A regional vocational training agency runs courses for drone technicians. It needs bare frame kits for a five-inch, first-person-view freestyle quadcopter. Trainees build, wire, strip and rebuild each frame many times. Most kits stay on the bench, but some go on to flying lessons, where crashes are normal and a broken arm must be changed between lessons.

The agency buys by open tender, 300 kits a year for three years, and aims at no more than €70 a kit. It supplies motors, boards, camera and battery itself, so these must fit. Kits are used in dry classrooms and on dry fields, and are stored in divided trays.

The maker is a general workshop with turning, milling, sheet metal work, routing, printing and moulding. Its regular suppliers cover castings, extrusions, sheet stock, surface finishing and standard fasteners.

| Subject | Target or limit |
|---|---|
| Motor diagonal | 225 mm |
| Motors | 28 mm across, M3 holes on 16 and 19 mm circles, up to 16 N thrust each |
| Arm movement at the motor, full thrust | 0.5 mm at most |
| Propellers | 127 mm; 4 mm clear of the frame, 10 mm of each other |
| Tray for the bare frame | 240 × 210 × 55 mm |
| Frame mass | 130 g at most |
| Equipment carried | 0.55 kg |
| Boards | M3 squares of 20 and 30.5 mm, at the centre and again behind it; centre stacks 16 mm and 13 mm tall |
| Camera | 28 mm wide and high, 12 mm behind and 10 mm ahead of its M2 pivot, plus lens; second M2 hole 6 mm below the pivot; tilt 0 to 45° |
| Hand pressing on the top cover | 100 N, no lasting damage |
| Arm change | camera and top cover stay on; one key size |

**Design reasoning**

**Propellers, camera and the shape of the X**

Four motors at 16 N give 64 N. With 0.55 kg of equipment and a frame near 0.13 kg, that is 64 / 0.68 = 94 m/s², almost 10 g. Thrust always pushes the lower structure up into whatever sits on it, so downward load needs hard contact. Whatever holds the upper part down works mainly in crashes.

The camera fixes the body. It is 28 mm wide, so I put 29 mm between two upright side plates, each 2 mm thick, which makes 33 mm outside. A flat top plate on columns would be simpler, but the camera would then need brackets of its own. Upright plates carry its pivot directly, and a 90° arc slot at 6 mm radius locks the tilt.

Now the arm angle. A square X at 45° puts each motor 79.5 mm from the centreline. A propeller tip then comes to 16.0 mm, inside the cage's 16.5 mm. At 35° from the cross axis the cage is clear, but front and rear motors stand 129.1 mm apart and leave 2.1 mm between tips. At 40° the motors are 86.2 mm out and 144.6 mm apart. That leaves 17.6 mm between tips and 4.5 mm to the cage's screw heads, so 40° it is.

Full rings round the propellers would suit trainees, but they would make the frame about 300 mm wide, and the tray allows 240. Each arm instead ends in two prongs 21 mm past the motor axis, 7 mm beyond the motor's rim. These shield motors, not fingers: propellers must stay off at the bench, and go on only at the flying field, where everyone stands clear before the battery is plugged in.

**Arms that come out**

A one-piece X is stiff and cheap to cut, but one broken arm scraps all of it. I use four loose arms between a long base plate below and a short middle plate above. Two M3 screws per arm come up from below into press nuts in the middle plate. The eight screws stand on the 20 and 30.5 mm board squares, so the same holes clamp the arms and carry the boards. To change an arm, two screws come out, the other six are eased half a turn, and the arm slides out. The arm is flat and turns over for the other hand, so one spare fits all four corners.

**What sheet the price buys**

Three sheets are in question. Aluminium is nearly twice as dense as laminate. The flat pieces are about 87 g of the frame, so it would end near 195 g against a limit of 130. Carbon laminate is light and stiff, but costs several times as much as phenolic, and most kits never leave the bench. It also conducts, which is awkward where beginners lay bare boards on it. The €70 aim decides for phenolic laminate in all the plates, routed: 1.5 mm for the roof plate, 2 mm for the others. Only the arms are carbon, 5 mm thick with most fibres lengthwise. All kits get them, since any may go on to fly.

Stiffness asks for the carbon. The arm's shank is 11.5 mm wide. If the plates' lobes give a little, the worst section is at the outer screw hole, 91 mm from the motor: 16 × 91 = 1,456 N mm on (11.5 − 3.2) × 5² / 6 = 34.6 mm³, or 42 MPa. Phenolic bears about 130 MPa, so its strength would be enough. Its stiffness would not. From the lobes' edge, 80 mm from the motor, a phenolic arm would move 16 × 80³ / (3 × 8,500 × 120) = 2.7 mm, and rather more as the lobes give. Reaching 0.5 mm would take arms almost 9 mm thick and over 30 g more, which breaks the mass limit. Carbon at 60 GPa would move 0.38 mm in the same outline, but if the lobes give and the outer screw alone holds the arm, it is 16 × 91³ / (3 × 60,000 × 120) = 0.56 mm. With most fibres laid along the arm, at about 90 GPa, it is 16 × 91³ / (3 × 90,000 × 120) = 0.37 mm even then.

**A cage that stands hard and hangs soft**

The legs of the side plates stand on the base plate and take all downward load on the cage. Bolting them down rigidly would send every pull of a crash into 2 mm laminate. Six soft TPU connectors hold the cage instead. Each snaps up through a slot in the base plate and ends in a 2 mm foot below, which keeps the 1.65 mm screw heads off the ground. A 29 mm aluminium cross standoff runs through each pair of eyes and locks them open. It reaches both side plates, so the cage screws clamp on metal.

The lower cage screws sit at 10.5 mm, because the arms' tops are at 9 mm. A driver with a 2.5 mm blade passes over the front arms with 0.25 mm to spare, so the cage comes off with the arms in place. Once motors and leads are on the arms, it takes a ball-ended key held at a slant.

**The cover**

The cover is TPU too: it takes knocks in crashes, and it has to grip its fixings. It is 28.6 mm wide, so the side plates seat on standoffs and never on soft material. Two long standoffs, 5 mm across, run through its sleeves and two short ones sit in its nose lugs, all in bores 0.2 mm tight. The camera's rear corner swings at 18.4 mm and the nearest sleeve is 19.0 mm from the pivot. With the camera level, that corner clears the hood's sloping underside by 0.5 mm. A pivot 0.5 mm higher would leave only 0.3 and 0.1 mm, and a moulded cover can vary by more than that. Only the hood over the camera rises to 47 mm; the roof behind stays at 38 mm. Under a hand the soft roof alone would sag onto the boards, so a 1.5 mm phenolic roof plate lies over it, on both side plates' edges. Two cable ties run through the rear strap slots and over the plate, and notches in its edges keep it from sliding. A battery lies on this plate and its ties.

Printing the red pieces would save two moulds. But the connectors must fold on their way through the plate, and printed layers can part there. Over three years the order is 900 covers and 5,400 connectors, which can carry the tools, so both are injection moulded. One slide with three pins forms the cover's cross bores. The standoffs are turned from 6061-T6 bar and anodised.

**Leads, antennas and boards**

Motor leads run along the arms under tape; the carbon conducts, so their insulation must be whole. A 7 mm hole through the roof and its plate passes a lead or an antenna. The front slots in the side plates take a 20 mm battery strap. It crosses under the hole, so a lead goes round the strap's front edge. A small tail plate, tabbed into both side plates at 50°, holds the video antenna's socket, and two cable ties draw the cover's tail to it. The outer arm screws are M3 × 14 and stand 3.5 mm above their nuts as studs for a 30.5 mm stack. The inner ones are M3 × 10; a 20 mm stack's own through screws replace them.

**Building it**

Nuts go into the middle plate, connectors into the base plate, and cross standoffs through their eyes. The arms are laid in a nest, the middle plate goes on, and eight screws close the clamp. The cage is built separately: standoffs into the cover, one side plate, the tail plate, the second side plate, the tail's ties, then the roof plate and its own two ties. It is lowered on last, after the trainee has fitted motors and boards, and held by six screws.

**Check against the brief**

- Diagonal: met, 225 mm.
- Motor holes: met. Four radial slots cover both circles.
- Arm movement: to be tested. The sum gives about 0.37 mm against 0.5, but leaves out what the plates give between the arm screws. With 40 g at its end the arm rings near 165 Hz. I release no kit for flight until a loaded trial has confirmed the arms' stiffness.
- Propeller clearance: met, 4.5 mm to the frame against 4, and 17.6 mm between tips against 10.
- Tray: met, about 214 × 183 × 47 mm in 240 × 210 × 55.
- Mass: not shown yet. The drawing gives 126 g against 130, but sheet 5% too thick would add over 4 g to the 87 g of flat pieces. The carbon arms are about 51 g of it, and the roof plate with its ties about 6 g; the frame has yet to be weighed, and must be before release. Each further millimetre of arm adds about 10 g, so 6 mm arms would break the limit.
- Equipment of 0.55 kg: room and fixings are there; carrying it in flight waits for the arms' loaded trial.
- Boards: met. Both squares are drilled at the centre and again 44.5 mm behind it. A 20 mm stack, 16 mm tall, has 22 mm under the roof, 18 mm where a strap crosses; a 30.5 mm stack, 13 mm tall, has 15.5 mm under the side plates' rails.
- Camera: to be tested. At nominal sizes the body clears the hood's slope when level, and the front sleeves as it tilts, by about 0.5 mm each. The first moulded covers must show that this is enough from 0 to 45°.
- 100 N on the cover: met on the roof plate by these sums while the frame stands on its feet, but not on the hood or the tail, which that plate leaves bare. A thumb would press the hood's TPU onto the camera, 0.5 mm below, or bend the soft tail down towards the rear boards, so both need a hard cover too. The soft roof alone would spring back, but sag onto the boards: on its 66 mm span, TPU near 60 MPa gives the 6 mm above a 20 mm stack at about 48 × 60 × 102 × 6 / 66³ = 6 N. The roof plate takes the hand instead. Across the 29 mm gap, a strip 30 mm wide sees 100 × 29 / 4 = 725 N mm on 30 × 1.5² / 6 = 11.3 mm³, or 64 MPa of the laminate's 130, and 84 MPa where the 7 mm hole narrows it. Each side plate carries half of the load between its legs: 50 × 102.5 / 4 = 1,281 N mm on 29 mm³ at the strap slot, or 44 MPa.
- Arm change: met for the bare frame. The cage stays on, and every frame screw takes a 2 mm key. With boards fitted, one corner of the stack is freed meanwhile. Whether the stack's fixings and the motor's screws take the same key has to be asked of the agency.
- Repeated rebuilding: not shown. Each full strip cuts four cable ties, so kits need spares. How many rebuilds the press nuts, tapped standoffs and folding connectors last has to be tried out first.
- Price: not costed. The carbon arms and the roof plate add to it, and what they cost has to be worked out before the tender. Phenolic plates, one outline for all arms, one for both side plates, and standard M3 screws serve it.

One more weak spot is the base plate's tail. With the frame held by its arms, a 45 N thumb there brings the plate to about 125 MPa, close to the laminate's limit. A 100 N hand on the cover, halfway between the middle and rear legs, puts 50 N there too. With the feet hanging free that makes 125 × 50 / 45 = 139 MPa, which can break the plate. That is a miss, and the plate has to change: 2.5 mm sheet would bring it to 139 × (2 / 2.5)² = 89 MPa, but the connectors' 2 mm necks must grow with it, and the added mass must be worked out. Until then, trainees should hold the frame by its middle, and press on the cover only while the frame stands on its feet.

design.py (build123d, millimetres) builds the pieces and their assembly, and ends with product, the parts list, where each made piece names the folder of its shop programs. Its other words: bodies: what moves as one, the first standing still; joins: how the copies of a body hold; joints: a tree, each at 0 in the pose drawn; after: joints that move first; lifted: off the floor for this move; flexible: thin and springy; order: each copy with the way it comes from, and how far; show: about six seconds of the product at work; comes_out: pulls right out; in_place: wound, tied or threaded where it sits; carries: the load of its use; yearly: how many are made in a year; spec: the ratings, loads, sizes and flows of such a product; tools: tool points with their payload.

FILE: design.py
"""225 mm five-inch FPV freestyle quadcopter frame with a side-plate cage, as sold: without motors or electronics."""

import math

from build123d import *


# x runs across, y toward the tail. Outlines are lists of corners (x, y, radius).

# Standard faces
WHEELBASE = 225
ARM_ANGLE = 40  # from the cross axis
MOTOR_PITCHES = (16, 19)  # M3 pattern of 22xx motors
BOARD_SQUARES = (20, 30.5)  # M3 flight-stack patterns
M3, M3_PITCH, M3_CORE, M3_HOLE = 3, 0.5, 2.5, 3.2
M2_HOLE = 2.2
SMA_HOLE = 6.5  # bulkhead socket of the video antenna

# Heights
PLATE_T, ARM_T, FOOT_T = 2, 5, 2
BASE_Z = FOOT_T
ARM_Z = BASE_Z + PLATE_T
MIDDLE_Z = ARM_Z + ARM_T
NUT_Z = MIDDLE_Z + PLATE_T
HOOD_Z, ROOF_Z, TAIL_Z = 47, 38, 36.5

# Arm: x along it from the frame's centre
MOTOR_R = WHEELBASE / 2
ARM_W = 11.5
SHAFT_RELIEF = 8
ROOT_GAP = 0.1  # between the mitred roots
ROOT_TIP = 3
PAD = [(-18, ARM_W / 2, 5), (-11.5, 8.5, 3), (-9.3, 10.5, 1.5), (-4, 10.5, 1.5), (-2.3, 9.2, 1.5), (2.5, 9.2, 1.5), (4.3, 10.7, 2),
       (9.8, 11.8, 2), (21, 7.8, 1), (21, 5, 1), (9.7, 3.2, 2.5)]  # half of it, from the motor axis

# Lobes of the flat plates: where they end along an arm's two edges
LOBE_SHORT, LOBE_LONG = 32.5, 36.8

# Middle plate
MIDDLE_HALF_W, MIDDLE_HALF_L = 19.5, 22
MIDDLE_FLANK = [(17.5, 3, 1.5), (MIDDLE_HALF_W, 5.3, 1.5)]
MIDDLE_END = [(11, MIDDLE_HALF_L, 1.5), (8.7, 19.3, 1.5), (5.3, 19.3, 1.5), (3, 17.5, 1.5)]
MIDDLE_SLOT_X, MIDDLE_SLOT = 14, (7, 2.5)
MIDDLE_HOLE = 8
NUT_D, NUT_H = 6, 1.5
NUT_HOLE, NUT_SHANK_L = 4.2, 1.8
NUT_SHANK_D = 4.25  # the crests of its knurl are 4.6 across and broach into the plate; drawn smooth

# Cage mounts
CAGE_W = 29
MOUNT_YS, MOUNT_Z = (-65, -31.5, 71), 10.5  # a straight 2 mm driver passes over the front arms to the middle screws
STANDOFF_D, STANDOFF_CHAMFER, THREAD_MOUTH = 4.6, 0.3, 3.2
KNURLED_D, KNURL_L, INSERT_PILOT = 5, 8, 1
INSERT_L = 5
GRIP = 0.2  # every TPU bore is this much smaller than its standoff, and keeps it from turning
SIDE_PLAY, LEAD_IN = 0.2, 0.3  # the side plates seat on the standoffs, never on TPU
THREAD_DEPTH, DRILL_DEPTH = 8, 10
EYE_D, EYE_W, EYE_EDGE, WAIST_R = 7.2, 4.5, 0.9, 2
FOOT_D, FOOT_EDGE, FOOT_INBOARD = 10, 0.5, 0.8
NECK_L, SHOULDER_L, NECK_PLAY = 5.7, 6.5, 0.1
FLANK_WINDOW, FLANK_WINDOW_R = (3, 3), 1  # lets the flanks fold in on their way through the plate
MOUNT_X = (CAGE_W - EYE_W) / 2 - SIDE_PLAY

# Base plate
BASE_HALF, BASE_WAIST = 17.5, 15
BASE_FLANK = [(BASE_WAIST, 2.3, 1.5), (BASE_HALF, 4.6, 1.2)]
REAR_STACK_Y = 44.5
BASE_FRONT, BASE_BACK = -70, 76
BASE_NOSE = [(6, -66.3, 1.5), (9, BASE_FRONT, 2), (BASE_HALF, BASE_FRONT, 3.5), (BASE_HALF, -61, 2), (BASE_WAIST, -58.5, 1.5),
             (BASE_WAIST, -43.5, 1.5), (BASE_HALF, -41, 1.5), (BASE_HALF, -27, 2)]
BASE_HIP = [(19, 28.7, 3), (BASE_HALF, 32, 1.5)]  # leaves an edge round the rear board's front holes
BASE_TAIL = [(BASE_HALF, 37.5, 1.5), (BASE_WAIST, 39.7, 1.5), (BASE_WAIST, 50, 1.5), (BASE_HALF, 52.3, 1.5), (BASE_HALF, 57, 1.5),
             (18.7, 59.7, 3), (BASE_HALF, 62.4, 1.5), (BASE_HALF, BASE_BACK, 3.5)]
BASE_END = [(9, BASE_BACK, 2), (6, 72.3, 1.5)]  # notched like the nose
BASE_WINDOWS = [
    [(6.3, -25, 1), (6.3, -21, 1), (3.5, -17, 1)],
    [(0, 29.5, 1), (2.3, 27, 0.9), (4.2, 27, 0.9), (4.2, 30, 1), (3.2, 31.2, 1), (3.2, 37.5, 1), (1.3, 39.5, 1), (1.3, 42, 1)],
    [(1.3, 47.5, 1), (1.3, 50, 1), (3.2, 51.7, 1), (3.2, 57.3, 1), (4.2, 58.5, 1), (4.2, 61, 1), (3.2, 62.2, 1), (3.2, 64.5, 1)],
]
BASE_SLOTS = [((6.8, REAR_STACK_Y - 2), (6.8, REAR_STACK_Y + 2), 3), ((4.7, -47.3), (6.2, -43), 4), ((4.3, -52.8), (7, -58.3), 3)]  # two centres, width

# Side plate: drawn as (y, z)
LEG_HALF, LEG_KNEE_R = 4.1, 6
SOLE_HALF, SOLE_R = 3.5, 2.5
LUG_AT = (-60, 42.7)
TIE_BARS = [(-27.3, 33), (38.5, 33)]
HOOD_FRONT, HOOD_BACK, ROOF_FRONT, ROOF_BACK, TAIL_FRONT = -63.3, -44.3, -29, 43.7, 45.3
RAIL_Z = 28  # a 30.5 mm stack has 15.5 mm under the rails, a 20 mm stack 22 mm under the roof
SIDE_TOP = [(-70.3, 18.5, 2), (-74.7, 21.7, 1.5), (-76.4, 27.3, 1.5), (-74.3, 32, 1.5), (-70.7, 32.8, 1.5), (HOOD_FRONT, HOOD_Z, 1),
            (HOOD_BACK, HOOD_Z, 1), (ROOF_FRONT, ROOF_Z, 1), (ROOF_BACK, ROOF_Z, 1), (TAIL_FRONT, TAIL_Z, 1), (57.7, TAIL_Z, 1.5),
            (60.3, ROOF_Z, 1.5), (65.5, 37.7, 5), (73, 35.2, 2), (76.2, 33, 1), (73.2, 16.5, 3)]
SIDE_BAY = [(62.8, 23.7, 1.5), (56, RAIL_Z, 1.5), (46, RAIL_Z, 2), (43.5, 26.7, 2), (34.5, 26.7, 2), (32, RAIL_Z, 2), (-26, RAIL_Z, 3), (-31, 23.5, 3)]
SIDE_ARCH = [(-39.9, 25.2, 1.8), (-45.3, 24.2, 2.2), (-44.8, 15, 3), (-51.5, 15.3, 6), (-56.3, 19.2, 5), (-62.8, 17.3, 3)]
SIDE_WINDOW = [(-63, 29.7, 1), (-58, 38, 2), (-53.5, 38.6, 2), (-46.8, 35.7, 1), (-46, 32.4, 1), (-61.3, 26.8, 1)]
SIDE_SLOTS = [((-44.7, 41.6), (-34, 35.5)), ((-18, 31.6), (3.3, 31.6)), ((8.3, 31.6), (29.6, 31.6))]
SIDE_SLOT_W = 2
CAMERA_AT, CAMERA_LOCK_R, CAMERA_ARC = (-48, 24), 6, 90  # 28 mm FPV camera on M2 screws

# Tail plate: x across, y along its slope
TAIL_AT, TAIL_ANGLE = (68, 29.5), 50
TAIL_H, TAIL_PLAY, TAB_W, TAB_LEAD = 13, 0.6, 8.5, 0.4
TAB_SLOT = (7.7, PLATE_T + 0.3)  # between centres, wide
TAB_ROOT_R = 0.9  # the tabs' round roots centre the plate between the fins
TIE_X, TAIL_HOLE_Y, TAIL_HOLE = 9.5, 3, 3.2

# Shell
SHELL_W = CAGE_W - 2 * SIDE_PLAY
HOOD_T, SHELL_BACK, SHELL_EDGE = 3, 63.2, 0.5
CEILING_Z = 34.5  # flat underside of roof and tail
HOOD_RISE = math.atan2(HOOD_Z - ROOF_Z, ROOF_FRONT - HOOD_BACK)
HOOD_KNEE = HOOD_BACK - HOOD_T * math.tan(HOOD_RISE / 2)  # the two bends of the underside
ROOF_KNEE = HOOD_KNEE + (HOOD_Z - HOOD_T - CEILING_Z) / math.tan(HOOD_RISE)
SHELL_NOSE = [(-64, 39.6), (-66.4, 40.8)]
LUG_D, LUG_BORE = 8, STANDOFF_D - GRIP
SLEEVE_D, SLEEVE_BORE = 7.2, KNURLED_D - GRIP  # clear of a 28 mm camera at every tilt
SLEEVE_W = 5  # one at each end of a long standoff, whose middle lies bare for pliers
MOUTH_HALF, MOUTH_BACK, MOUTH_CHAMFER = CAGE_W / 2 - INSERT_L, -49, 4.5
RECESS, RECESS_DEPTH, RECESS_SLOPE = [(4.5, -24.7, 1), (8.5, -16, 2), (2.6, 29, 1)], 0.8, 40
LEAD_HOLE_Y, LEAD_HOLE = -15, 7
HOOD_SLOT_UP, HOOD_SLOT = 4.7, (11.5, 3.6)  # measured up the hood's slope
HOOD_HOLE_X, HOOD_HOLE_UP, HOOD_HOLE = 8.3, 13, 3
HOOD_RELIEF = 1.5  # depth of that slot and those holes
DIMPLE_AT, DIMPLE, DIMPLE_ANGLE, DIMPLE_DEPTH = (7.7, 37), (5, 1.8), 55, 0.3
TIE_SLOT_Y, TIE_SLOT = 56, (9, 3)

# Roof plate: lies on the side plates' edges, over the shell's flat roof
ROOF_PLATE_T, ROOF_PLATE_R = 1.5, 3
ROOF_PLATE_YS = (-28, 43)
ROOF_TIE_YS = (10, 28)  # at both ends of the rear strap slots; the front slots are left to the battery strap
ROOF_NOTCH, ROOF_NOTCH_R = (1.5, 4.6), 1  # deep, wide; the ties lie in them and keep the plate from sliding

# Bought parts
HEAD_D, HEAD_H, HEAD_RIM, HEAD_TOP, DOME_R = 5.7, 1.65, 0.25, 2.6, 3  # ISO 7380 M3
KEY_AF, KEY_DEPTH, TIP_CHAMFER = 2, 1.1, 0.35
STUD_SCREW = 14  # stands 3.5 above its nut, as the stud for a spacer of the 30.5 mm flight stack
FLUSH_SCREW = 10  # a 20 mm stack brings its own through screws, which take the place of these four
CAGE_SCREW, SHORT_SCREW = 8, 6  # the middle cage screws come right out before their heads reach the front arms
TIE_W, TIE_T = 2.5, 1
TIE_HEAD, TIE_HEAD_W, TIE_HEAD_R = (4, 3), 4.5, 0.5

ON_FLOOR = (Align.CENTER, Align.CENTER, Align.MIN)


def outline(corners):
    """A face from corners (x, y, radius)."""
    with BuildSketch(mode=Mode.PRIVATE) as sketch:
        points = [c[:2] for c in corners]
        turn = sum(a[0] * b[1] - b[0] * a[1] for a, b in zip(points, points[1:] + points[:1]))
        Polygon(*(points if turn > 0 else points[::-1]), align=None)
        for x, y, radius in corners:
            if radius:
                fillet(sketch.vertices().sort_by_distance((x, y, 0))[0], radius)
    return sketch.sketch


def both_sides(half):
    """Half an outline, completed about x = 0."""
    return half + [(-x, y, r) for x, y, r in reversed(half) if x]


def both_ends(half):
    """Half an outline, completed about y = 0."""
    return half + [(x, -y, r) for x, y, r in reversed(half) if y]


def turned(x, y, degrees):
    c, s = math.cos(math.radians(degrees)), math.sin(math.radians(degrees))
    return x * c - y * s, x * s + y * c


def square(pitch, y=0):
    return [(i * pitch / 2, y + j * pitch / 2) for i in (1, -1) for j in (1, -1)]


def lobe_out(from_x):
    """Corners of a rear left lobe, out along the arm's front edge from x = from_x."""
    c, s = turned(1, 0, ARM_ANGLE)
    return [(*turned(along, -ARM_W / 2, ARM_ANGLE), r) for along, r in (((from_x - s * ARM_W / 2) / c, 1.5), (LOBE_SHORT, 1))]


def lobe_back(to_y):
    """Corners of a rear left lobe, back along the arm's rear edge to y = to_y."""
    c, s = turned(1, 0, ARM_ANGLE)
    return [(*turned(along, ARM_W / 2, ARM_ANGLE), r) for along, r in ((LOBE_LONG, 1), ((to_y - c * ARM_W / 2) / s, 1.5))]


def leg(y):
    """Corners of a leg's end, from back to front. Its sole stands on the base plate."""
    return [(y + LEG_HALF, MOUNT_Z, LEG_KNEE_R), (y + SOLE_HALF, ARM_Z, SOLE_R), (y - SOLE_HALF, ARM_Z, SOLE_R), (y - LEG_HALF, MOUNT_Z, LEG_KNEE_R)]


def on_tail(up, out):
    """(y, z) of a place on the tail plate: up its slope, and out from its middle plane."""
    y, z = turned(-up, out, -TAIL_ANGLE)
    return TAIL_AT[0] + y, TAIL_AT[1] + z


def make_arm():
    """The mitred root faces its neighbours across the frame's two centre planes. Turned over, the arm serves the other hand."""
    rear_tip = turned(ROOT_GAP / 2, ROOT_TIP, -ARM_ANGLE)
    front_tip = turned(ROOT_TIP, ROOT_GAP / 2, -ARM_ANGLE)
    slope = math.tan(math.radians(ARM_ANGLE))
    root = [(rear_tip[0] + (ARM_W / 2 - rear_tip[1]) * slope, ARM_W / 2, 1), (*rear_tip, 1), (*front_tip, 1),
            (front_tip[0] + (ARM_W / 2 + front_tip[1]) / slope, -ARM_W / 2, 1)]
    near, far = (p / 2 for p in MOTOR_PITCHES)
    with BuildPart() as arm:
        with BuildSketch():
            add(outline(both_ends([(MOTOR_R + x, y, r) for x, y, r in PAD]) + root[::-1]))
            with Locations((MOTOR_R, 0)):
                Circle(SHAFT_RELIEF / 2, mode=Mode.SUBTRACT)
                with PolarLocations((near + far) / 2, 4, start_angle=45):
                    SlotCenterToCenter(far - near, M3_HOLE, mode=Mode.SUBTRACT)
            with Locations([turned(p / 2, p / 2, -ARM_ANGLE) for p in BOARD_SQUARES]):
                Circle(M3_HOLE / 2, mode=Mode.SUBTRACT)
        extrude(amount=ARM_T)
    return arm.part


def make_base_plate():
    """Lies under the arms. The cage stands on it, held down by six connectors."""
    quarter = BASE_FLANK + lobe_out(BASE_HALF)
    flank = both_ends(quarter[::-1])[::-1]
    with BuildPart() as plate:
        with BuildSketch():
            add(outline(both_sides(BASE_NOSE + flank + BASE_HIP + BASE_TAIL + BASE_END)))
            for window in BASE_WINDOWS:
                add(outline(both_sides(window)), mode=Mode.SUBTRACT)
            with Locations([at for p in BOARD_SQUARES for y in (0, REAR_STACK_Y) for at in square(p, y)]):
                Circle(M3_HOLE / 2, mode=Mode.SUBTRACT)
            with Locations([(side * MOUNT_X, y) for side in (1, -1) for y in MOUNT_YS]):
                RectangleRounded(EYE_W + NECK_PLAY, NECK_L + NECK_PLAY, EYE_EDGE, mode=Mode.SUBTRACT)
            for (x0, y0), (x1, y1), width in BASE_SLOTS:
                for side in (1, -1):
                    SlotCenterPoint((side * (x0 + x1) / 2, (y0 + y1) / 2), (side * x1, y1), width, mode=Mode.SUBTRACT)
        extrude(amount=PLATE_T)
    return plate.part


def make_middle_plate():
    """Clamps the arm roots from above; its nuts stand on both board squares."""
    quarter = MIDDLE_FLANK + lobe_out(MIDDLE_HALF_W) + lobe_back(MIDDLE_HALF_L) + MIDDLE_END
    with BuildPart() as plate:
        with BuildSketch():
            add(outline(both_sides(both_ends(quarter[::-1]))))
            Circle(MIDDLE_HOLE / 2, mode=Mode.SUBTRACT)
            with Locations([at for p in BOARD_SQUARES for at in square(p)]):
                Circle(NUT_HOLE / 2, mode=Mode.SUBTRACT)
            with Locations((MIDDLE_SLOT_X, 0), (-MIDDLE_SLOT_X, 0)):
                SlotOverall(*MIDDLE_SLOT, rotation=90, mode=Mode.SUBTRACT)
        extrude(amount=PLATE_T)
    return plate.part


def make_side_plate():
    front, middle, rear = MOUNT_YS
    corners = SIDE_TOP + leg(rear) + SIDE_BAY + leg(middle) + SIDE_ARCH + leg(front)
    mounts = [(y, MOUNT_Z) for y in MOUNT_YS]
    with BuildPart() as plate:
        with BuildSketch():
            add(outline(corners))
            add(outline(SIDE_WINDOW), mode=Mode.SUBTRACT)
            with Locations(*mounts, *TIE_BARS, LUG_AT):
                Circle(M3_HOLE / 2, mode=Mode.SUBTRACT)
            for a, b in SIDE_SLOTS:
                SlotCenterPoint((Vector(a) + Vector(b)) / 2, b, SIDE_SLOT_W, mode=Mode.SUBTRACT)
            with Locations(CAMERA_AT):
                Circle(M2_HOLE / 2, mode=Mode.SUBTRACT)
                SlotArc(Edge.make_circle(CAMERA_LOCK_R, start_angle=180, end_angle=180 + CAMERA_ARC), M2_HOLE, mode=Mode.SUBTRACT)
            with Locations(TAIL_AT):
                SlotCenterToCenter(*TAB_SLOT, rotation=-TAIL_ANGLE, mode=Mode.SUBTRACT)
        extrude(amount=PLATE_T)
    return plate.part


def make_tail_plate():
    """Tabbed into both fins; holds the antennas."""
    shoulder, tip = CAGE_W / 2 - TAIL_PLAY, CAGE_W / 2 + PLATE_T
    quarter = [(tip, TAB_W / 2, TAB_LEAD), (shoulder, TAB_W / 2, TAB_ROOT_R), (shoulder, TAIL_H / 2, TAB_LEAD)]
    with BuildPart() as plate:
        with BuildSketch():
            add(outline(both_sides(both_ends(quarter[::-1]))))
            Circle(SMA_HOLE / 2, mode=Mode.SUBTRACT)
            with GridLocations(2 * TIE_X, 2 * TAIL_HOLE_Y, 2, 2):
                Circle(TAIL_HOLE / 2, mode=Mode.SUBTRACT)
        extrude(amount=PLATE_T)
    return plate.part


def make_shell():
    slope = Plane((0, ROOF_FRONT, ROOF_Z), x_dir=(-1, 0, 0), z_dir=(0, math.sin(HOOD_RISE), math.cos(HOOD_RISE)))
    profile = [(HOOD_FRONT, HOOD_Z, 0.6), (HOOD_BACK, HOOD_Z, 1), (ROOF_FRONT, ROOF_Z, 1), (ROOF_BACK, ROOF_Z, 1), (TAIL_FRONT, TAIL_Z, 1),
               (SHELL_BACK, TAIL_Z, 0.5), (SHELL_BACK, CEILING_Z, 0), (ROOF_KNEE, CEILING_Z, 0), (HOOD_KNEE, HOOD_Z - HOOD_T, 0),
               (LUG_AT[0], HOOD_Z - HOOD_T, 0), (LUG_AT[0], SHELL_NOSE[0][1], 0), (*SHELL_NOSE[0], 0.6), (*SHELL_NOSE[1], 0.6)]
    mouth = [(MOUTH_HALF, 2 * HOOD_FRONT, 0), (MOUTH_HALF, MOUTH_BACK - MOUTH_CHAMFER, 1), (MOUTH_HALF - MOUTH_CHAMFER, MOUTH_BACK, 1)]
    with BuildPart() as shell:
        with BuildSketch(Plane.YZ):
            add(outline(profile))
            with Locations(LUG_AT):
                Circle(LUG_D / 2)
                Rectangle(LUG_D, HOOD_Z - HOOD_T - LUG_AT[1], align=(Align.CENTER, Align.MIN))
        extrude(amount=SHELL_W / 2, both=True)
        # Sleeves under both edges of the roof
        with BuildSketch(*[Plane.YZ.offset(side * (SHELL_W - SLEEVE_W) / 2) for side in (1, -1)]):
            with Locations(TIE_BARS):
                Circle(SLEEVE_D / 2)
                Rectangle(SLEEVE_D, SLEEVE_D / 2, align=(Align.CENTER, Align.MIN))
        extrude(amount=SLEEVE_W / 2, both=True)
        # Bores for the standoffs; between its sleeves the roof lies on each long one
        with BuildSketch(Plane.YZ):
            with Locations(LUG_AT):
                Circle(LUG_BORE / 2)
            with Locations(TIE_BARS):
                Circle(SLEEVE_BORE / 2)
        extrude(amount=SHELL_W / 2, both=True, mode=Mode.SUBTRACT)
        sides = shell.faces().filter_by(Axis.X).sort_by(Axis.X)
        chamfer([wire.edge() for face in (sides[0], sides[-1]) for wire in face.inner_wires()], LEAD_IN)
        # Camera opening, with a rounded rim
        with BuildSketch(Plane.XY.offset(HOOD_Z)):
            add(outline(both_sides(mouth)))
        extrude(amount=ROOF_Z - HOOD_Z, mode=Mode.SUBTRACT)
        rim = shell.edges(Select.LAST).filter_by(lambda e: abs(e.center().X) < MOUTH_HALF + SHELL_EDGE).group_by(Axis.Z)[-1]
        fillet(rim.filter_by(lambda e: e.center().Y > LUG_AT[0]), SHELL_EDGE)
        # Recess with sloping walls, its hole for a lead or an antenna, and the slots for the cable ties
        with BuildSketch(Plane.XY.offset(ROOF_Z)):
            add(outline(both_sides(RECESS)))
        extrude(amount=-RECESS_DEPTH, taper=RECESS_SLOPE, mode=Mode.SUBTRACT)
        with BuildSketch(Plane.XY.offset(ROOF_Z)):
            with Locations((0, LEAD_HOLE_Y)):
                Circle(LEAD_HOLE / 2)
            with Locations((TIE_X, TIE_SLOT_Y), (-TIE_X, TIE_SLOT_Y)):
                SlotOverall(*TIE_SLOT, rotation=90)
        extrude(amount=CEILING_Z - ROOF_Z, mode=Mode.SUBTRACT)
        fillet(shell.edges().filter_by(GeomType.CIRCLE).filter_by(lambda e: abs(e.radius - LEAD_HOLE / 2) < 0.01).sort_by(Axis.Z)[-1], SHELL_EDGE)
        with BuildSketch(Plane.XY.offset(ROOF_Z)):
            with Locations([Location((side * DIMPLE_AT[0], DIMPLE_AT[1]), side * DIMPLE_ANGLE) for side in (1, -1)]):
                SlotOverall(*DIMPLE)
        extrude(amount=-DIMPLE_DEPTH, mode=Mode.SUBTRACT)
        # Slot and two holes sunk into the hood's slope; their walls stand upright, the way the mould opens
        with BuildSketch(slope):
            with Locations((0, HOOD_SLOT_UP)):
                SlotOverall(*HOOD_SLOT)
            with Locations((HOOD_HOLE_X, HOOD_HOLE_UP), (-HOOD_HOLE_X, HOOD_HOLE_UP)):
                Circle(HOOD_HOLE / 2)
        extrude(amount=HOOD_RELIEF, dir=(0, 0, -1), mode=Mode.SUBTRACT)
    return shell.part


def make_roof_plate():
    """Takes a hand or a battery above the soft shell, and passes the load to both side plates' edges."""
    front, back = ROOF_PLATE_YS
    edge = CAGE_W / 2 + PLATE_T + ROOF_NOTCH[0]
    with BuildPart() as plate:
        with BuildSketch():
            with Locations((0, (front + back) / 2)):
                RectangleRounded(2 * edge, back - front, ROOF_PLATE_R)
            with Locations((0, LEAD_HOLE_Y)):
                Circle(LEAD_HOLE / 2, mode=Mode.SUBTRACT)
            with Locations([(side * edge, y) for side in (1, -1) for y in ROOF_TIE_YS]):
                RectangleRounded(2 * ROOF_NOTCH[0], ROOF_NOTCH[1], ROOF_NOTCH_R, mode=Mode.SUBTRACT)
        extrude(amount=ROOF_PLATE_T)
    return plate.part


def make_connector():
    """The empty eye folds flat on its way up through the base plate, and the shoulders keep it there. Filled by its standoff, it can't fold again.
    It holds the cage down on its legs and gives in a crash; it carries no downward load."""
    waist_z = MOUNT_Z - math.sqrt(EYE_D ** 2 - NECK_L ** 2) / 2
    with BuildPart() as connector:
        with BuildSketch(Plane.YZ) as profile:
            with BuildLine():
                flanks = Polyline((-NECK_L / 2, waist_z), (-SHOULDER_L / 2, ARM_Z), (SHOULDER_L / 2, ARM_Z), (NECK_L / 2, waist_z))
                ThreePointArc(flanks @ 1, (0, MOUNT_Z + EYE_D / 2), flanks @ 0)
            make_face()
            fillet(profile.vertices().group_by(Axis.Y)[-1], WAIST_R)
        extrude(amount=EYE_W / 2, both=True)
        fillet([edge for face in connector.faces().filter_by(Axis.X) for edge in face.edges().sort_by(Axis.Z)[1:]], EYE_EDGE)
        with BuildSketch(Plane.XY.offset(BASE_Z)):
            RectangleRounded(EYE_W, NECK_L, EYE_EDGE)
        extrude(amount=PLATE_T)
        with Locations((-FOOT_INBOARD, 0)):
            Cylinder(FOOT_D / 2, FOOT_T, align=ON_FLOOR)
        chamfer(connector.edges().filter_by(GeomType.CIRCLE).sort_by(Axis.Z)[0], FOOT_EDGE)
        with BuildSketch(Plane.YZ):
            with Locations((0, MOUNT_Z)):
                Circle((STANDOFF_D - GRIP) / 2)
            with Locations((0, ARM_Z)):
                RectangleRounded(*FLANK_WINDOW, FLANK_WINDOW_R, align=(Align.CENTER, Align.MIN))
        extrude(amount=EYE_W / 2, both=True, mode=Mode.SUBTRACT)
        chamfer(connector.edges().filter_by(lambda e: e.is_closed and e.center().Z > ARM_Z), LEAD_IN)
    return connector.part


def standoff(diameter, length):
    """Round spacer, tapped M3 from both ends; a short one is tapped through."""
    with BuildPart() as bar:
        Cylinder(diameter / 2, length, align=ON_FLOOR)
        chamfer(bar.edges().filter_by(GeomType.CIRCLE), STANDOFF_CHAMFER)
        with Locations(Plane.XY.offset(length), Plane((0, 0, 0), z_dir=(0, 0, -1))):
            CounterSinkHole(M3 / 2, THREAD_MOUTH / 2, THREAD_DEPTH, counter_sink_angle=90)
            Hole(M3_CORE / 2, DRILL_DEPTH)
    return bar.part


def make_long_standoff():
    # Knurled over KNURL_L at each end; drawn smooth
    return standoff(KNURLED_D, CAGE_W)


def make_cross_standoff():
    # 20 mm of it lies between the connectors. It runs on through both eyes, so that the cage screws clamp the side plates on metal
    return standoff(STANDOFF_D, CAGE_W)


def make_short_standoff():
    # Knurled between two smooth pilots, to grip its lug; drawn smooth
    return standoff(STANDOFF_D, INSERT_L)


def make_press_nut():
    with BuildPart() as nut:
        Cylinder(NUT_D / 2, NUT_H, align=ON_FLOOR)
        with Locations((0, 0, -NUT_SHANK_L)):
            Cylinder(NUT_SHANK_D / 2, NUT_SHANK_L, align=ON_FLOOR)
        rims = nut.edges().filter_by(GeomType.CIRCLE).sort_by(Axis.Z)
        chamfer([rims[0], rims[-1]], STANDOFF_CHAMFER)
        Hole(M3 / 2)
    return nut.part


def make_screw(length):
    with BuildPart() as screw:
        with BuildSketch(Plane.XZ):
            with BuildLine():
                Polyline((HEAD_TOP / 2, HEAD_H), (0, HEAD_H), (0, -length), (M3 / 2 - TIP_CHAMFER, -length), (M3 / 2, TIP_CHAMFER - length),
                         (M3 / 2, 0), (HEAD_D / 2, 0), (HEAD_D / 2, HEAD_RIM))
                RadiusArc((HEAD_D / 2, HEAD_RIM), (HEAD_TOP / 2, HEAD_H), -DOME_R)
            make_face()
        revolve(axis=Axis.Z)
        with BuildSketch(Plane.XY.offset(HEAD_H)):
            RegularPolygon(KEY_AF / 2, 6, major_radius=False)
        extrude(amount=-KEY_DEPTH, mode=Mode.SUBTRACT)
    return screw.part


def make_cable_tie():
    """Drawn tight round the shell's rear edge and the tail plate's upper edge, with its head underneath."""
    slot_end = TIE_SLOT_Y + (TIE_SLOT[0] - TIE_SLOT[1]) / 2 + math.sqrt(TIE_SLOT[1] ** 2 - TIE_W ** 2) / 2
    hole_end = TAIL_HOLE_Y + math.sqrt(TAIL_HOLE ** 2 - TIE_W ** 2) / 2
    bundle = [(slot_end, TAIL_Z), (slot_end, CEILING_Z), on_tail(hole_end, -PLATE_T / 2), on_tail(hole_end, PLATE_T / 2),
              on_tail(TAIL_H / 2, PLATE_T / 2), (SHELL_BACK, TAIL_Z)]
    a, b = Vector(bundle[1]), Vector(bundle[2])
    with BuildPart() as tie:
        with BuildSketch(Plane.YZ):
            Polygon(*bundle, align=None)
            offset(amount=TIE_T)
            Polygon(*bundle, align=None, mode=Mode.SUBTRACT)
        extrude(amount=TIE_W / 2, both=True)
        with BuildSketch(Plane.YZ):
            with Locations(Location((a + b) / 2, math.degrees(math.atan2((b - a).Y, (b - a).X)))):
                RectangleRounded(*TIE_HEAD, TIE_HEAD_R, align=(Align.CENTER, Align.MAX))
        extrude(amount=TIE_HEAD_W / 2, both=True)
    return tie.part


def make_roof_tie():
    """Drawn tight through both side plates' slots and over the roof plate, with its head outside one side plate."""
    edge, low, high = CAGE_W / 2 + PLATE_T, SIDE_SLOTS[-1][0][1] + SIDE_SLOT_W / 2, ROOF_Z + ROOF_PLATE_T
    bundle = [(edge, low), (edge, high), (-edge, high), (-edge, low)]
    with BuildPart() as tie:
        with BuildSketch(Plane.XZ):
            Polygon(*bundle, align=None)
            offset(amount=TIE_T)
            Polygon(*bundle, align=None, mode=Mode.SUBTRACT)
        extrude(amount=TIE_W / 2, both=True)
        with BuildSketch(Plane.XZ):
            with Locations((edge, (low + ROOF_Z) / 2)):
                RectangleRounded(TIE_HEAD[1], TIE_HEAD[0], TIE_HEAD_R, align=(Align.MIN, Align.CENTER))
        extrude(amount=TIE_HEAD_W / 2, both=True)
    return tie.part


def across(x, y, z, side):
    """Puts a piece's z axis across the frame, pointing to that side."""
    return Pos(side * x, y, z) * Rot(0, side * 90, 0)


if __name__ == "__main__":
    arm, side_plate, connector, nut, tie, roof_tie = make_arm(), make_side_plate(), make_connector(), make_press_nut(), make_cable_tie(), make_roof_tie()
    long_standoff, cross_standoff, short_standoff = make_long_standoff(), make_cross_standoff(), make_short_standoff()
    stud_screw, flush_screw, cage_screw, short_screw = (make_screw(length) for length in (STUD_SCREW, FLUSH_SCREW, CAGE_SCREW, SHORT_SCREW))
    outside = CAGE_W / 2 + PLATE_T
    assembly = Compound(children=[
        Pos(0, 0, BASE_Z) * make_base_plate(),  # Base plate-1
        *[Pos(0, 0, ARM_Z) * Rot(0, 0, turn + ARM_ANGLE) * arm for turn in (0, 180)],  # Arm
        *[Pos(0, 0, MIDDLE_Z) * Rot(0, 0, turn - ARM_ANGLE) * Rot(180, 0, 0) * arm for turn in (0, 180)],  # Arm
        Pos(0, 0, MIDDLE_Z) * make_middle_plate(),  # Middle plate-1
        *[Pos(x, y, NUT_Z) * nut for p in BOARD_SQUARES for x, y in square(p)],  # Press nut
        *[Pos(x, y, BASE_Z) * Rot(180, 0, 0) * flush_screw for x, y in square(BOARD_SQUARES[0])],  # Inner arm screw
        *[Pos(x, y, BASE_Z) * Rot(180, 0, 0) * stud_screw for x, y in square(BOARD_SQUARES[1])],  # Outer arm screw
        *[Pos(side * MOUNT_X, y, 0) * Rot(0, 0, 90 - 90 * side) * connector for y in MOUNT_YS for side in (1, -1)],  # Connector
        *[across(-CAGE_W / 2, y, MOUNT_Z, 1) * cross_standoff for y in MOUNT_YS],  # Cross standoff
        *[Plane.YZ.offset(x).location * side_plate for x in (CAGE_W / 2, -outside)],  # Side plate
        Pos(0, *on_tail(0, -PLATE_T / 2)) * Rot(-TAIL_ANGLE, 0, 0) * make_tail_plate(),  # Tail plate-1
        Pos(0, 0, 0) * make_shell(),  # Shell-1
        *[across(-CAGE_W / 2, y, z, 1) * long_standoff for y, z in TIE_BARS],  # Long standoff
        *[across(MOUTH_HALF, *LUG_AT, side) * short_standoff for side in (1, -1)],  # Short standoff
        *[across(outside, y, z, side) * short_screw for y, z in (LUG_AT, *TIE_BARS) for side in (1, -1)],  # Shell screw
        *[across(outside, y, MOUNT_Z, side) * cage_screw for y in MOUNT_YS for side in (1, -1)],  # Cage screw
        *[Pos(side * TIE_X, 0, 0) * tie for side in (1, -1)],  # Cable tie
        Pos(0, 0, ROOF_Z) * make_roof_plate(),  # Roof plate-1
        *[Pos(0, y, 0) * roof_tie for y in ROOF_TIE_YS],  # Roof tie
    ])


def names(piece, *numbers):
    return [f"{piece}-{n}" for n in numbers]


def tapped(start, end):
    return {"male": False, "d": M3, "pitch": M3_PITCH, "from": [0, 0, start], "to": [0, 0, end]}


PHENOLIC = {"material": "phenolic laminate", "finish": "#303032 plastic"}
CARBON = {"material": "carbon fibre laminate", "finish": "#202022 plastic"}  # most fibres along the arm, for about 90 GPa
RED_TPU = {"material": "TPU", "finish": "#f0261c plastic"}
BLACK_ALUMINIUM = {"material": "aluminium 6061-T6", "finish": "#141416 anodised"}
ARMS = {"Arm-1": ARM_ANGLE, "Arm-2": 180 + ARM_ANGLE, "Arm-3": -ARM_ANGLE, "Arm-4": 180 - ARM_ANGLE}
BOTH_ENDS = [tapped(0, THREAD_DEPTH), tapped(CAGE_W, CAGE_W - THREAD_DEPTH)]
SCREWS_OUT = {"inner screw": -360 * FLUSH_SCREW / M3_PITCH, "outer screw": -360 * STUD_SCREW / M3_PITCH}
ARM_OUT = 45
THRUST = 16  # newtons at most from each 2207 motor on a five-inch propeller
THUMB = 100  # newtons of a hand on the roof plate, which passes them to both side plates' edges
PAYLOAD_KG = 0.55  # the buyer's motors, boards, camera and battery

product = {
    "name": "225 mm FPV freestyle quadcopter frame",
    "yearly": 300,
    "pieces": {
        "Arm": {"folder": "arm", **CARBON},
        "Base plate": {"folder": "base_plate", **PHENOLIC},
        "Middle plate": {"folder": "middle_plate", **PHENOLIC},
        "Side plate": {"folder": "side_plate", **PHENOLIC},
        "Tail plate": {"folder": "tail_plate", **PHENOLIC},
        "Roof plate": {"folder": "roof_plate", **PHENOLIC},
        "Shell": {"folder": "shell", **RED_TPU},
        "Connector": {"folder": "connector", **RED_TPU},
        "Long standoff": {"folder": "long_standoff", **BLACK_ALUMINIUM, "threads": BOTH_ENDS},
        "Cross standoff": {"folder": "cross_standoff", **BLACK_ALUMINIUM, "threads": BOTH_ENDS},
        "Short standoff": {"folder": "short_standoff", **BLACK_ALUMINIUM, "threads": [tapped(0, INSERT_L)]},
        "Press nut": {"bought": "knurled press nut M3 for a 4.2 hole in 2 mm laminate", "material": "stainless steel 303", "finish": "stainless steel", "grams": 0.35,
                      "threads": [tapped(NUT_H, -NUT_SHANK_L)]},
        # All screws run in freely with a drop of medium threadlocker, and are tightened to 0.4 N m
        "Inner arm screw": {"bought": f"ISO7380 M3x{FLUSH_SCREW}", "finish": "blackened steel"},
        "Outer arm screw": {"bought": f"ISO7380 M3x{STUD_SCREW}", "finish": "blackened steel"},
        "Cage screw": {"bought": f"ISO7380 M3x{CAGE_SCREW}", "finish": "blackened steel"},
        "Shell screw": {"bought": f"ISO7380 M3x{SHORT_SCREW}", "finish": "blackened steel"},
        "Cable tie": {"bought": "nylon cable tie 2.5 x 100, trimmed", "material": "PA6", "finish": "black plastic", "grams": 0.1, "flexible": True},
        "Roof tie": {"bought": "nylon cable tie 2.5 x 150, trimmed", "material": "PA6", "finish": "black plastic", "grams": 0.3, "flexible": True},
    },
    "bodies": {"frame": [], "front left arm": ["Arm-3"], "inner screw": ["Inner arm screw-2"], "outer screw": ["Outer arm screw-2"]},
    "joins": [
        *[[nut, "Middle plate-1", "press"] for nut in names("Press nut", *range(1, 9))],
        *[[connector, "Base plate-1", "snap"] for connector in names("Connector", *range(1, 7))],
        *[[f"Cross standoff-{(n + 1) // 2}", f"Connector-{n}", "press"] for n in range(1, 7)],
        *[[bar, "Shell-1", "press"] for bar in names("Short standoff", 1, 2) + names("Long standoff", 1, 2)],
        # Each cable tie is one loop, held by its own ratchet
        *[[tie, held, "tie"] for tie in names("Cable tie", 1, 2) for held in ("Shell-1", "Tail plate-1")],
        *[[tie, held, "tie"] for tie in names("Roof tie", 1, 2) for held in ("Roof plate-1", "Side plate-1", "Side plate-2")],
    ],
    # The kit has no axis, driven or free. These joints are the change of an arm after a crash; all four arms come out alike, and one is listed
    # The arm is clamped without play, not guided: it slides once the other six arm screws are eased half a turn
    "joints": [
        *[{"name": screw, "type": "screw", "on": "frame", "moves": screw, "at": [*square(pitch)[1], BASE_Z], "axis": [0, 0, 1], "pitch": M3_PITCH,
           "range": [turns, 0], "comes_out": True, "lifted": True} for (screw, turns), pitch in zip(SCREWS_OUT.items(), BOARD_SQUARES)],
        {"name": "arm change", "type": "slide", "on": "frame", "moves": "front left arm", "at": [0, 0, ARM_Z + ARM_T / 2],
         "axis": [*turned(1, 0, -ARM_ANGLE), 0], "range": [0, ARM_OUT], "comes_out": True, "lifted": True, "after": SCREWS_OUT},
    ],
    "show": [
        {"move": SCREWS_OUT, "seconds": 1.5},
        {"move": {"arm change": ARM_OUT}, "seconds": 1.5},
        {"move": {"arm change": 0}, "seconds": 1.5},
        {"move": dict.fromkeys(SCREWS_OUT, 0), "seconds": 1.5},
    ],
    "order": [
        {"put": ["Base plate-1"]},
        {"put": names("Connector", *range(1, 7)), "from": [0, 0, -1], "travel": 15},
        {"put": names("Cross standoff", 1, 2, 3), "from": [1, 0, 0], "travel": 35},
        # The arms are laid on the open base plate, with their motor seats on the pins of a nest, until the screws are in
        *[{"put": [arm], "from": [0, 0, 1], "travel": 12} for arm in ARMS],
        {"group": "clamp", "steps": [
            {"put": ["Middle plate-1"]},
            {"put": names("Press nut", *range(1, 9)), "from": [0, 0, 1], "travel": 5}]},
        {"put": ["@clamp"], "from": [0, 0, 1], "travel": 10},
        {"put": names("Inner arm screw", 1, 2, 3, 4) + names("Outer arm screw", 1, 2, 3, 4), "from": [0, 0, -1], "travel": 16},
        {"group": "cage", "steps": [
            {"put": ["Shell-1"]},
            {"put": names("Long standoff", 1, 2), "from": [1, 0, 0], "travel": 32},
            {"put": ["Short standoff-1"], "from": [1, 0, 0], "travel": 8},
            {"put": ["Short standoff-2"], "from": [-1, 0, 0], "travel": 8},
            {"put": ["Side plate-2"], "from": [-1, 0, 0], "travel": 10},
            {"put": names("Shell screw", 2, 4, 6), "from": [-1, 0, 0], "travel": 10},
            {"put": ["Tail plate-1"], "from": [1, 0, 0], "travel": 35},
            {"put": ["Side plate-1"], "from": [1, 0, 0], "travel": 10},
            {"put": names("Shell screw", 1, 3, 5), "from": [1, 0, 0], "travel": 10},
            {"put": names("Cable tie", 1, 2), "in_place": "tied"},
            {"put": ["Roof plate-1"], "from": [0, 0, 1], "travel": 10},
            {"put": names("Roof tie", 1, 2), "in_place": "tied"}]},
        # The cage goes on last, its legs springing over the standoffs' chamfers, and comes off again by these six screws alone
        {"put": ["@cage"], "from": [0, 0, 1], "travel": 20},
        {"put": names("Cage screw", 1, 3, 5), "from": [1, 0, 0], "travel": CAGE_SCREW + 0.5},
        {"put": names("Cage screw", 2, 4, 6), "from": [-1, 0, 0], "travel": CAGE_SCREW + 0.5},
    ],
    "tools": [{"on": "Middle plate-1", "at": [0, 0, NUT_Z], "payload_kg": PAYLOAD_KG}],
    "carries": [{"on": ["Middle plate-1"], "newtons": len(ARMS) * THRUST}],  # what the payload weighs at full throttle, taken at one place
    "spec": {
        "grams": 126,
        "mates": [[plate, f"holes {pitch}"] for plate in ("Base plate-1", "Middle plate-1") for pitch in BOARD_SQUARES],
        "loads": [*[{"on": arm, "newtons": THRUST, "way": [0, 0, 1], "at": [*turned(MOTOR_R, 0, angle), MIDDLE_Z]} for arm, angle in ARMS.items()],
                  {"on": "Roof plate-1", "newtons": THUMB, "way": [0, 0, -1], "at": [0, (TIE_BARS[0][0] + TIE_BARS[1][0]) / 2, ROOF_Z + ROOF_PLATE_T]}],
    },
}
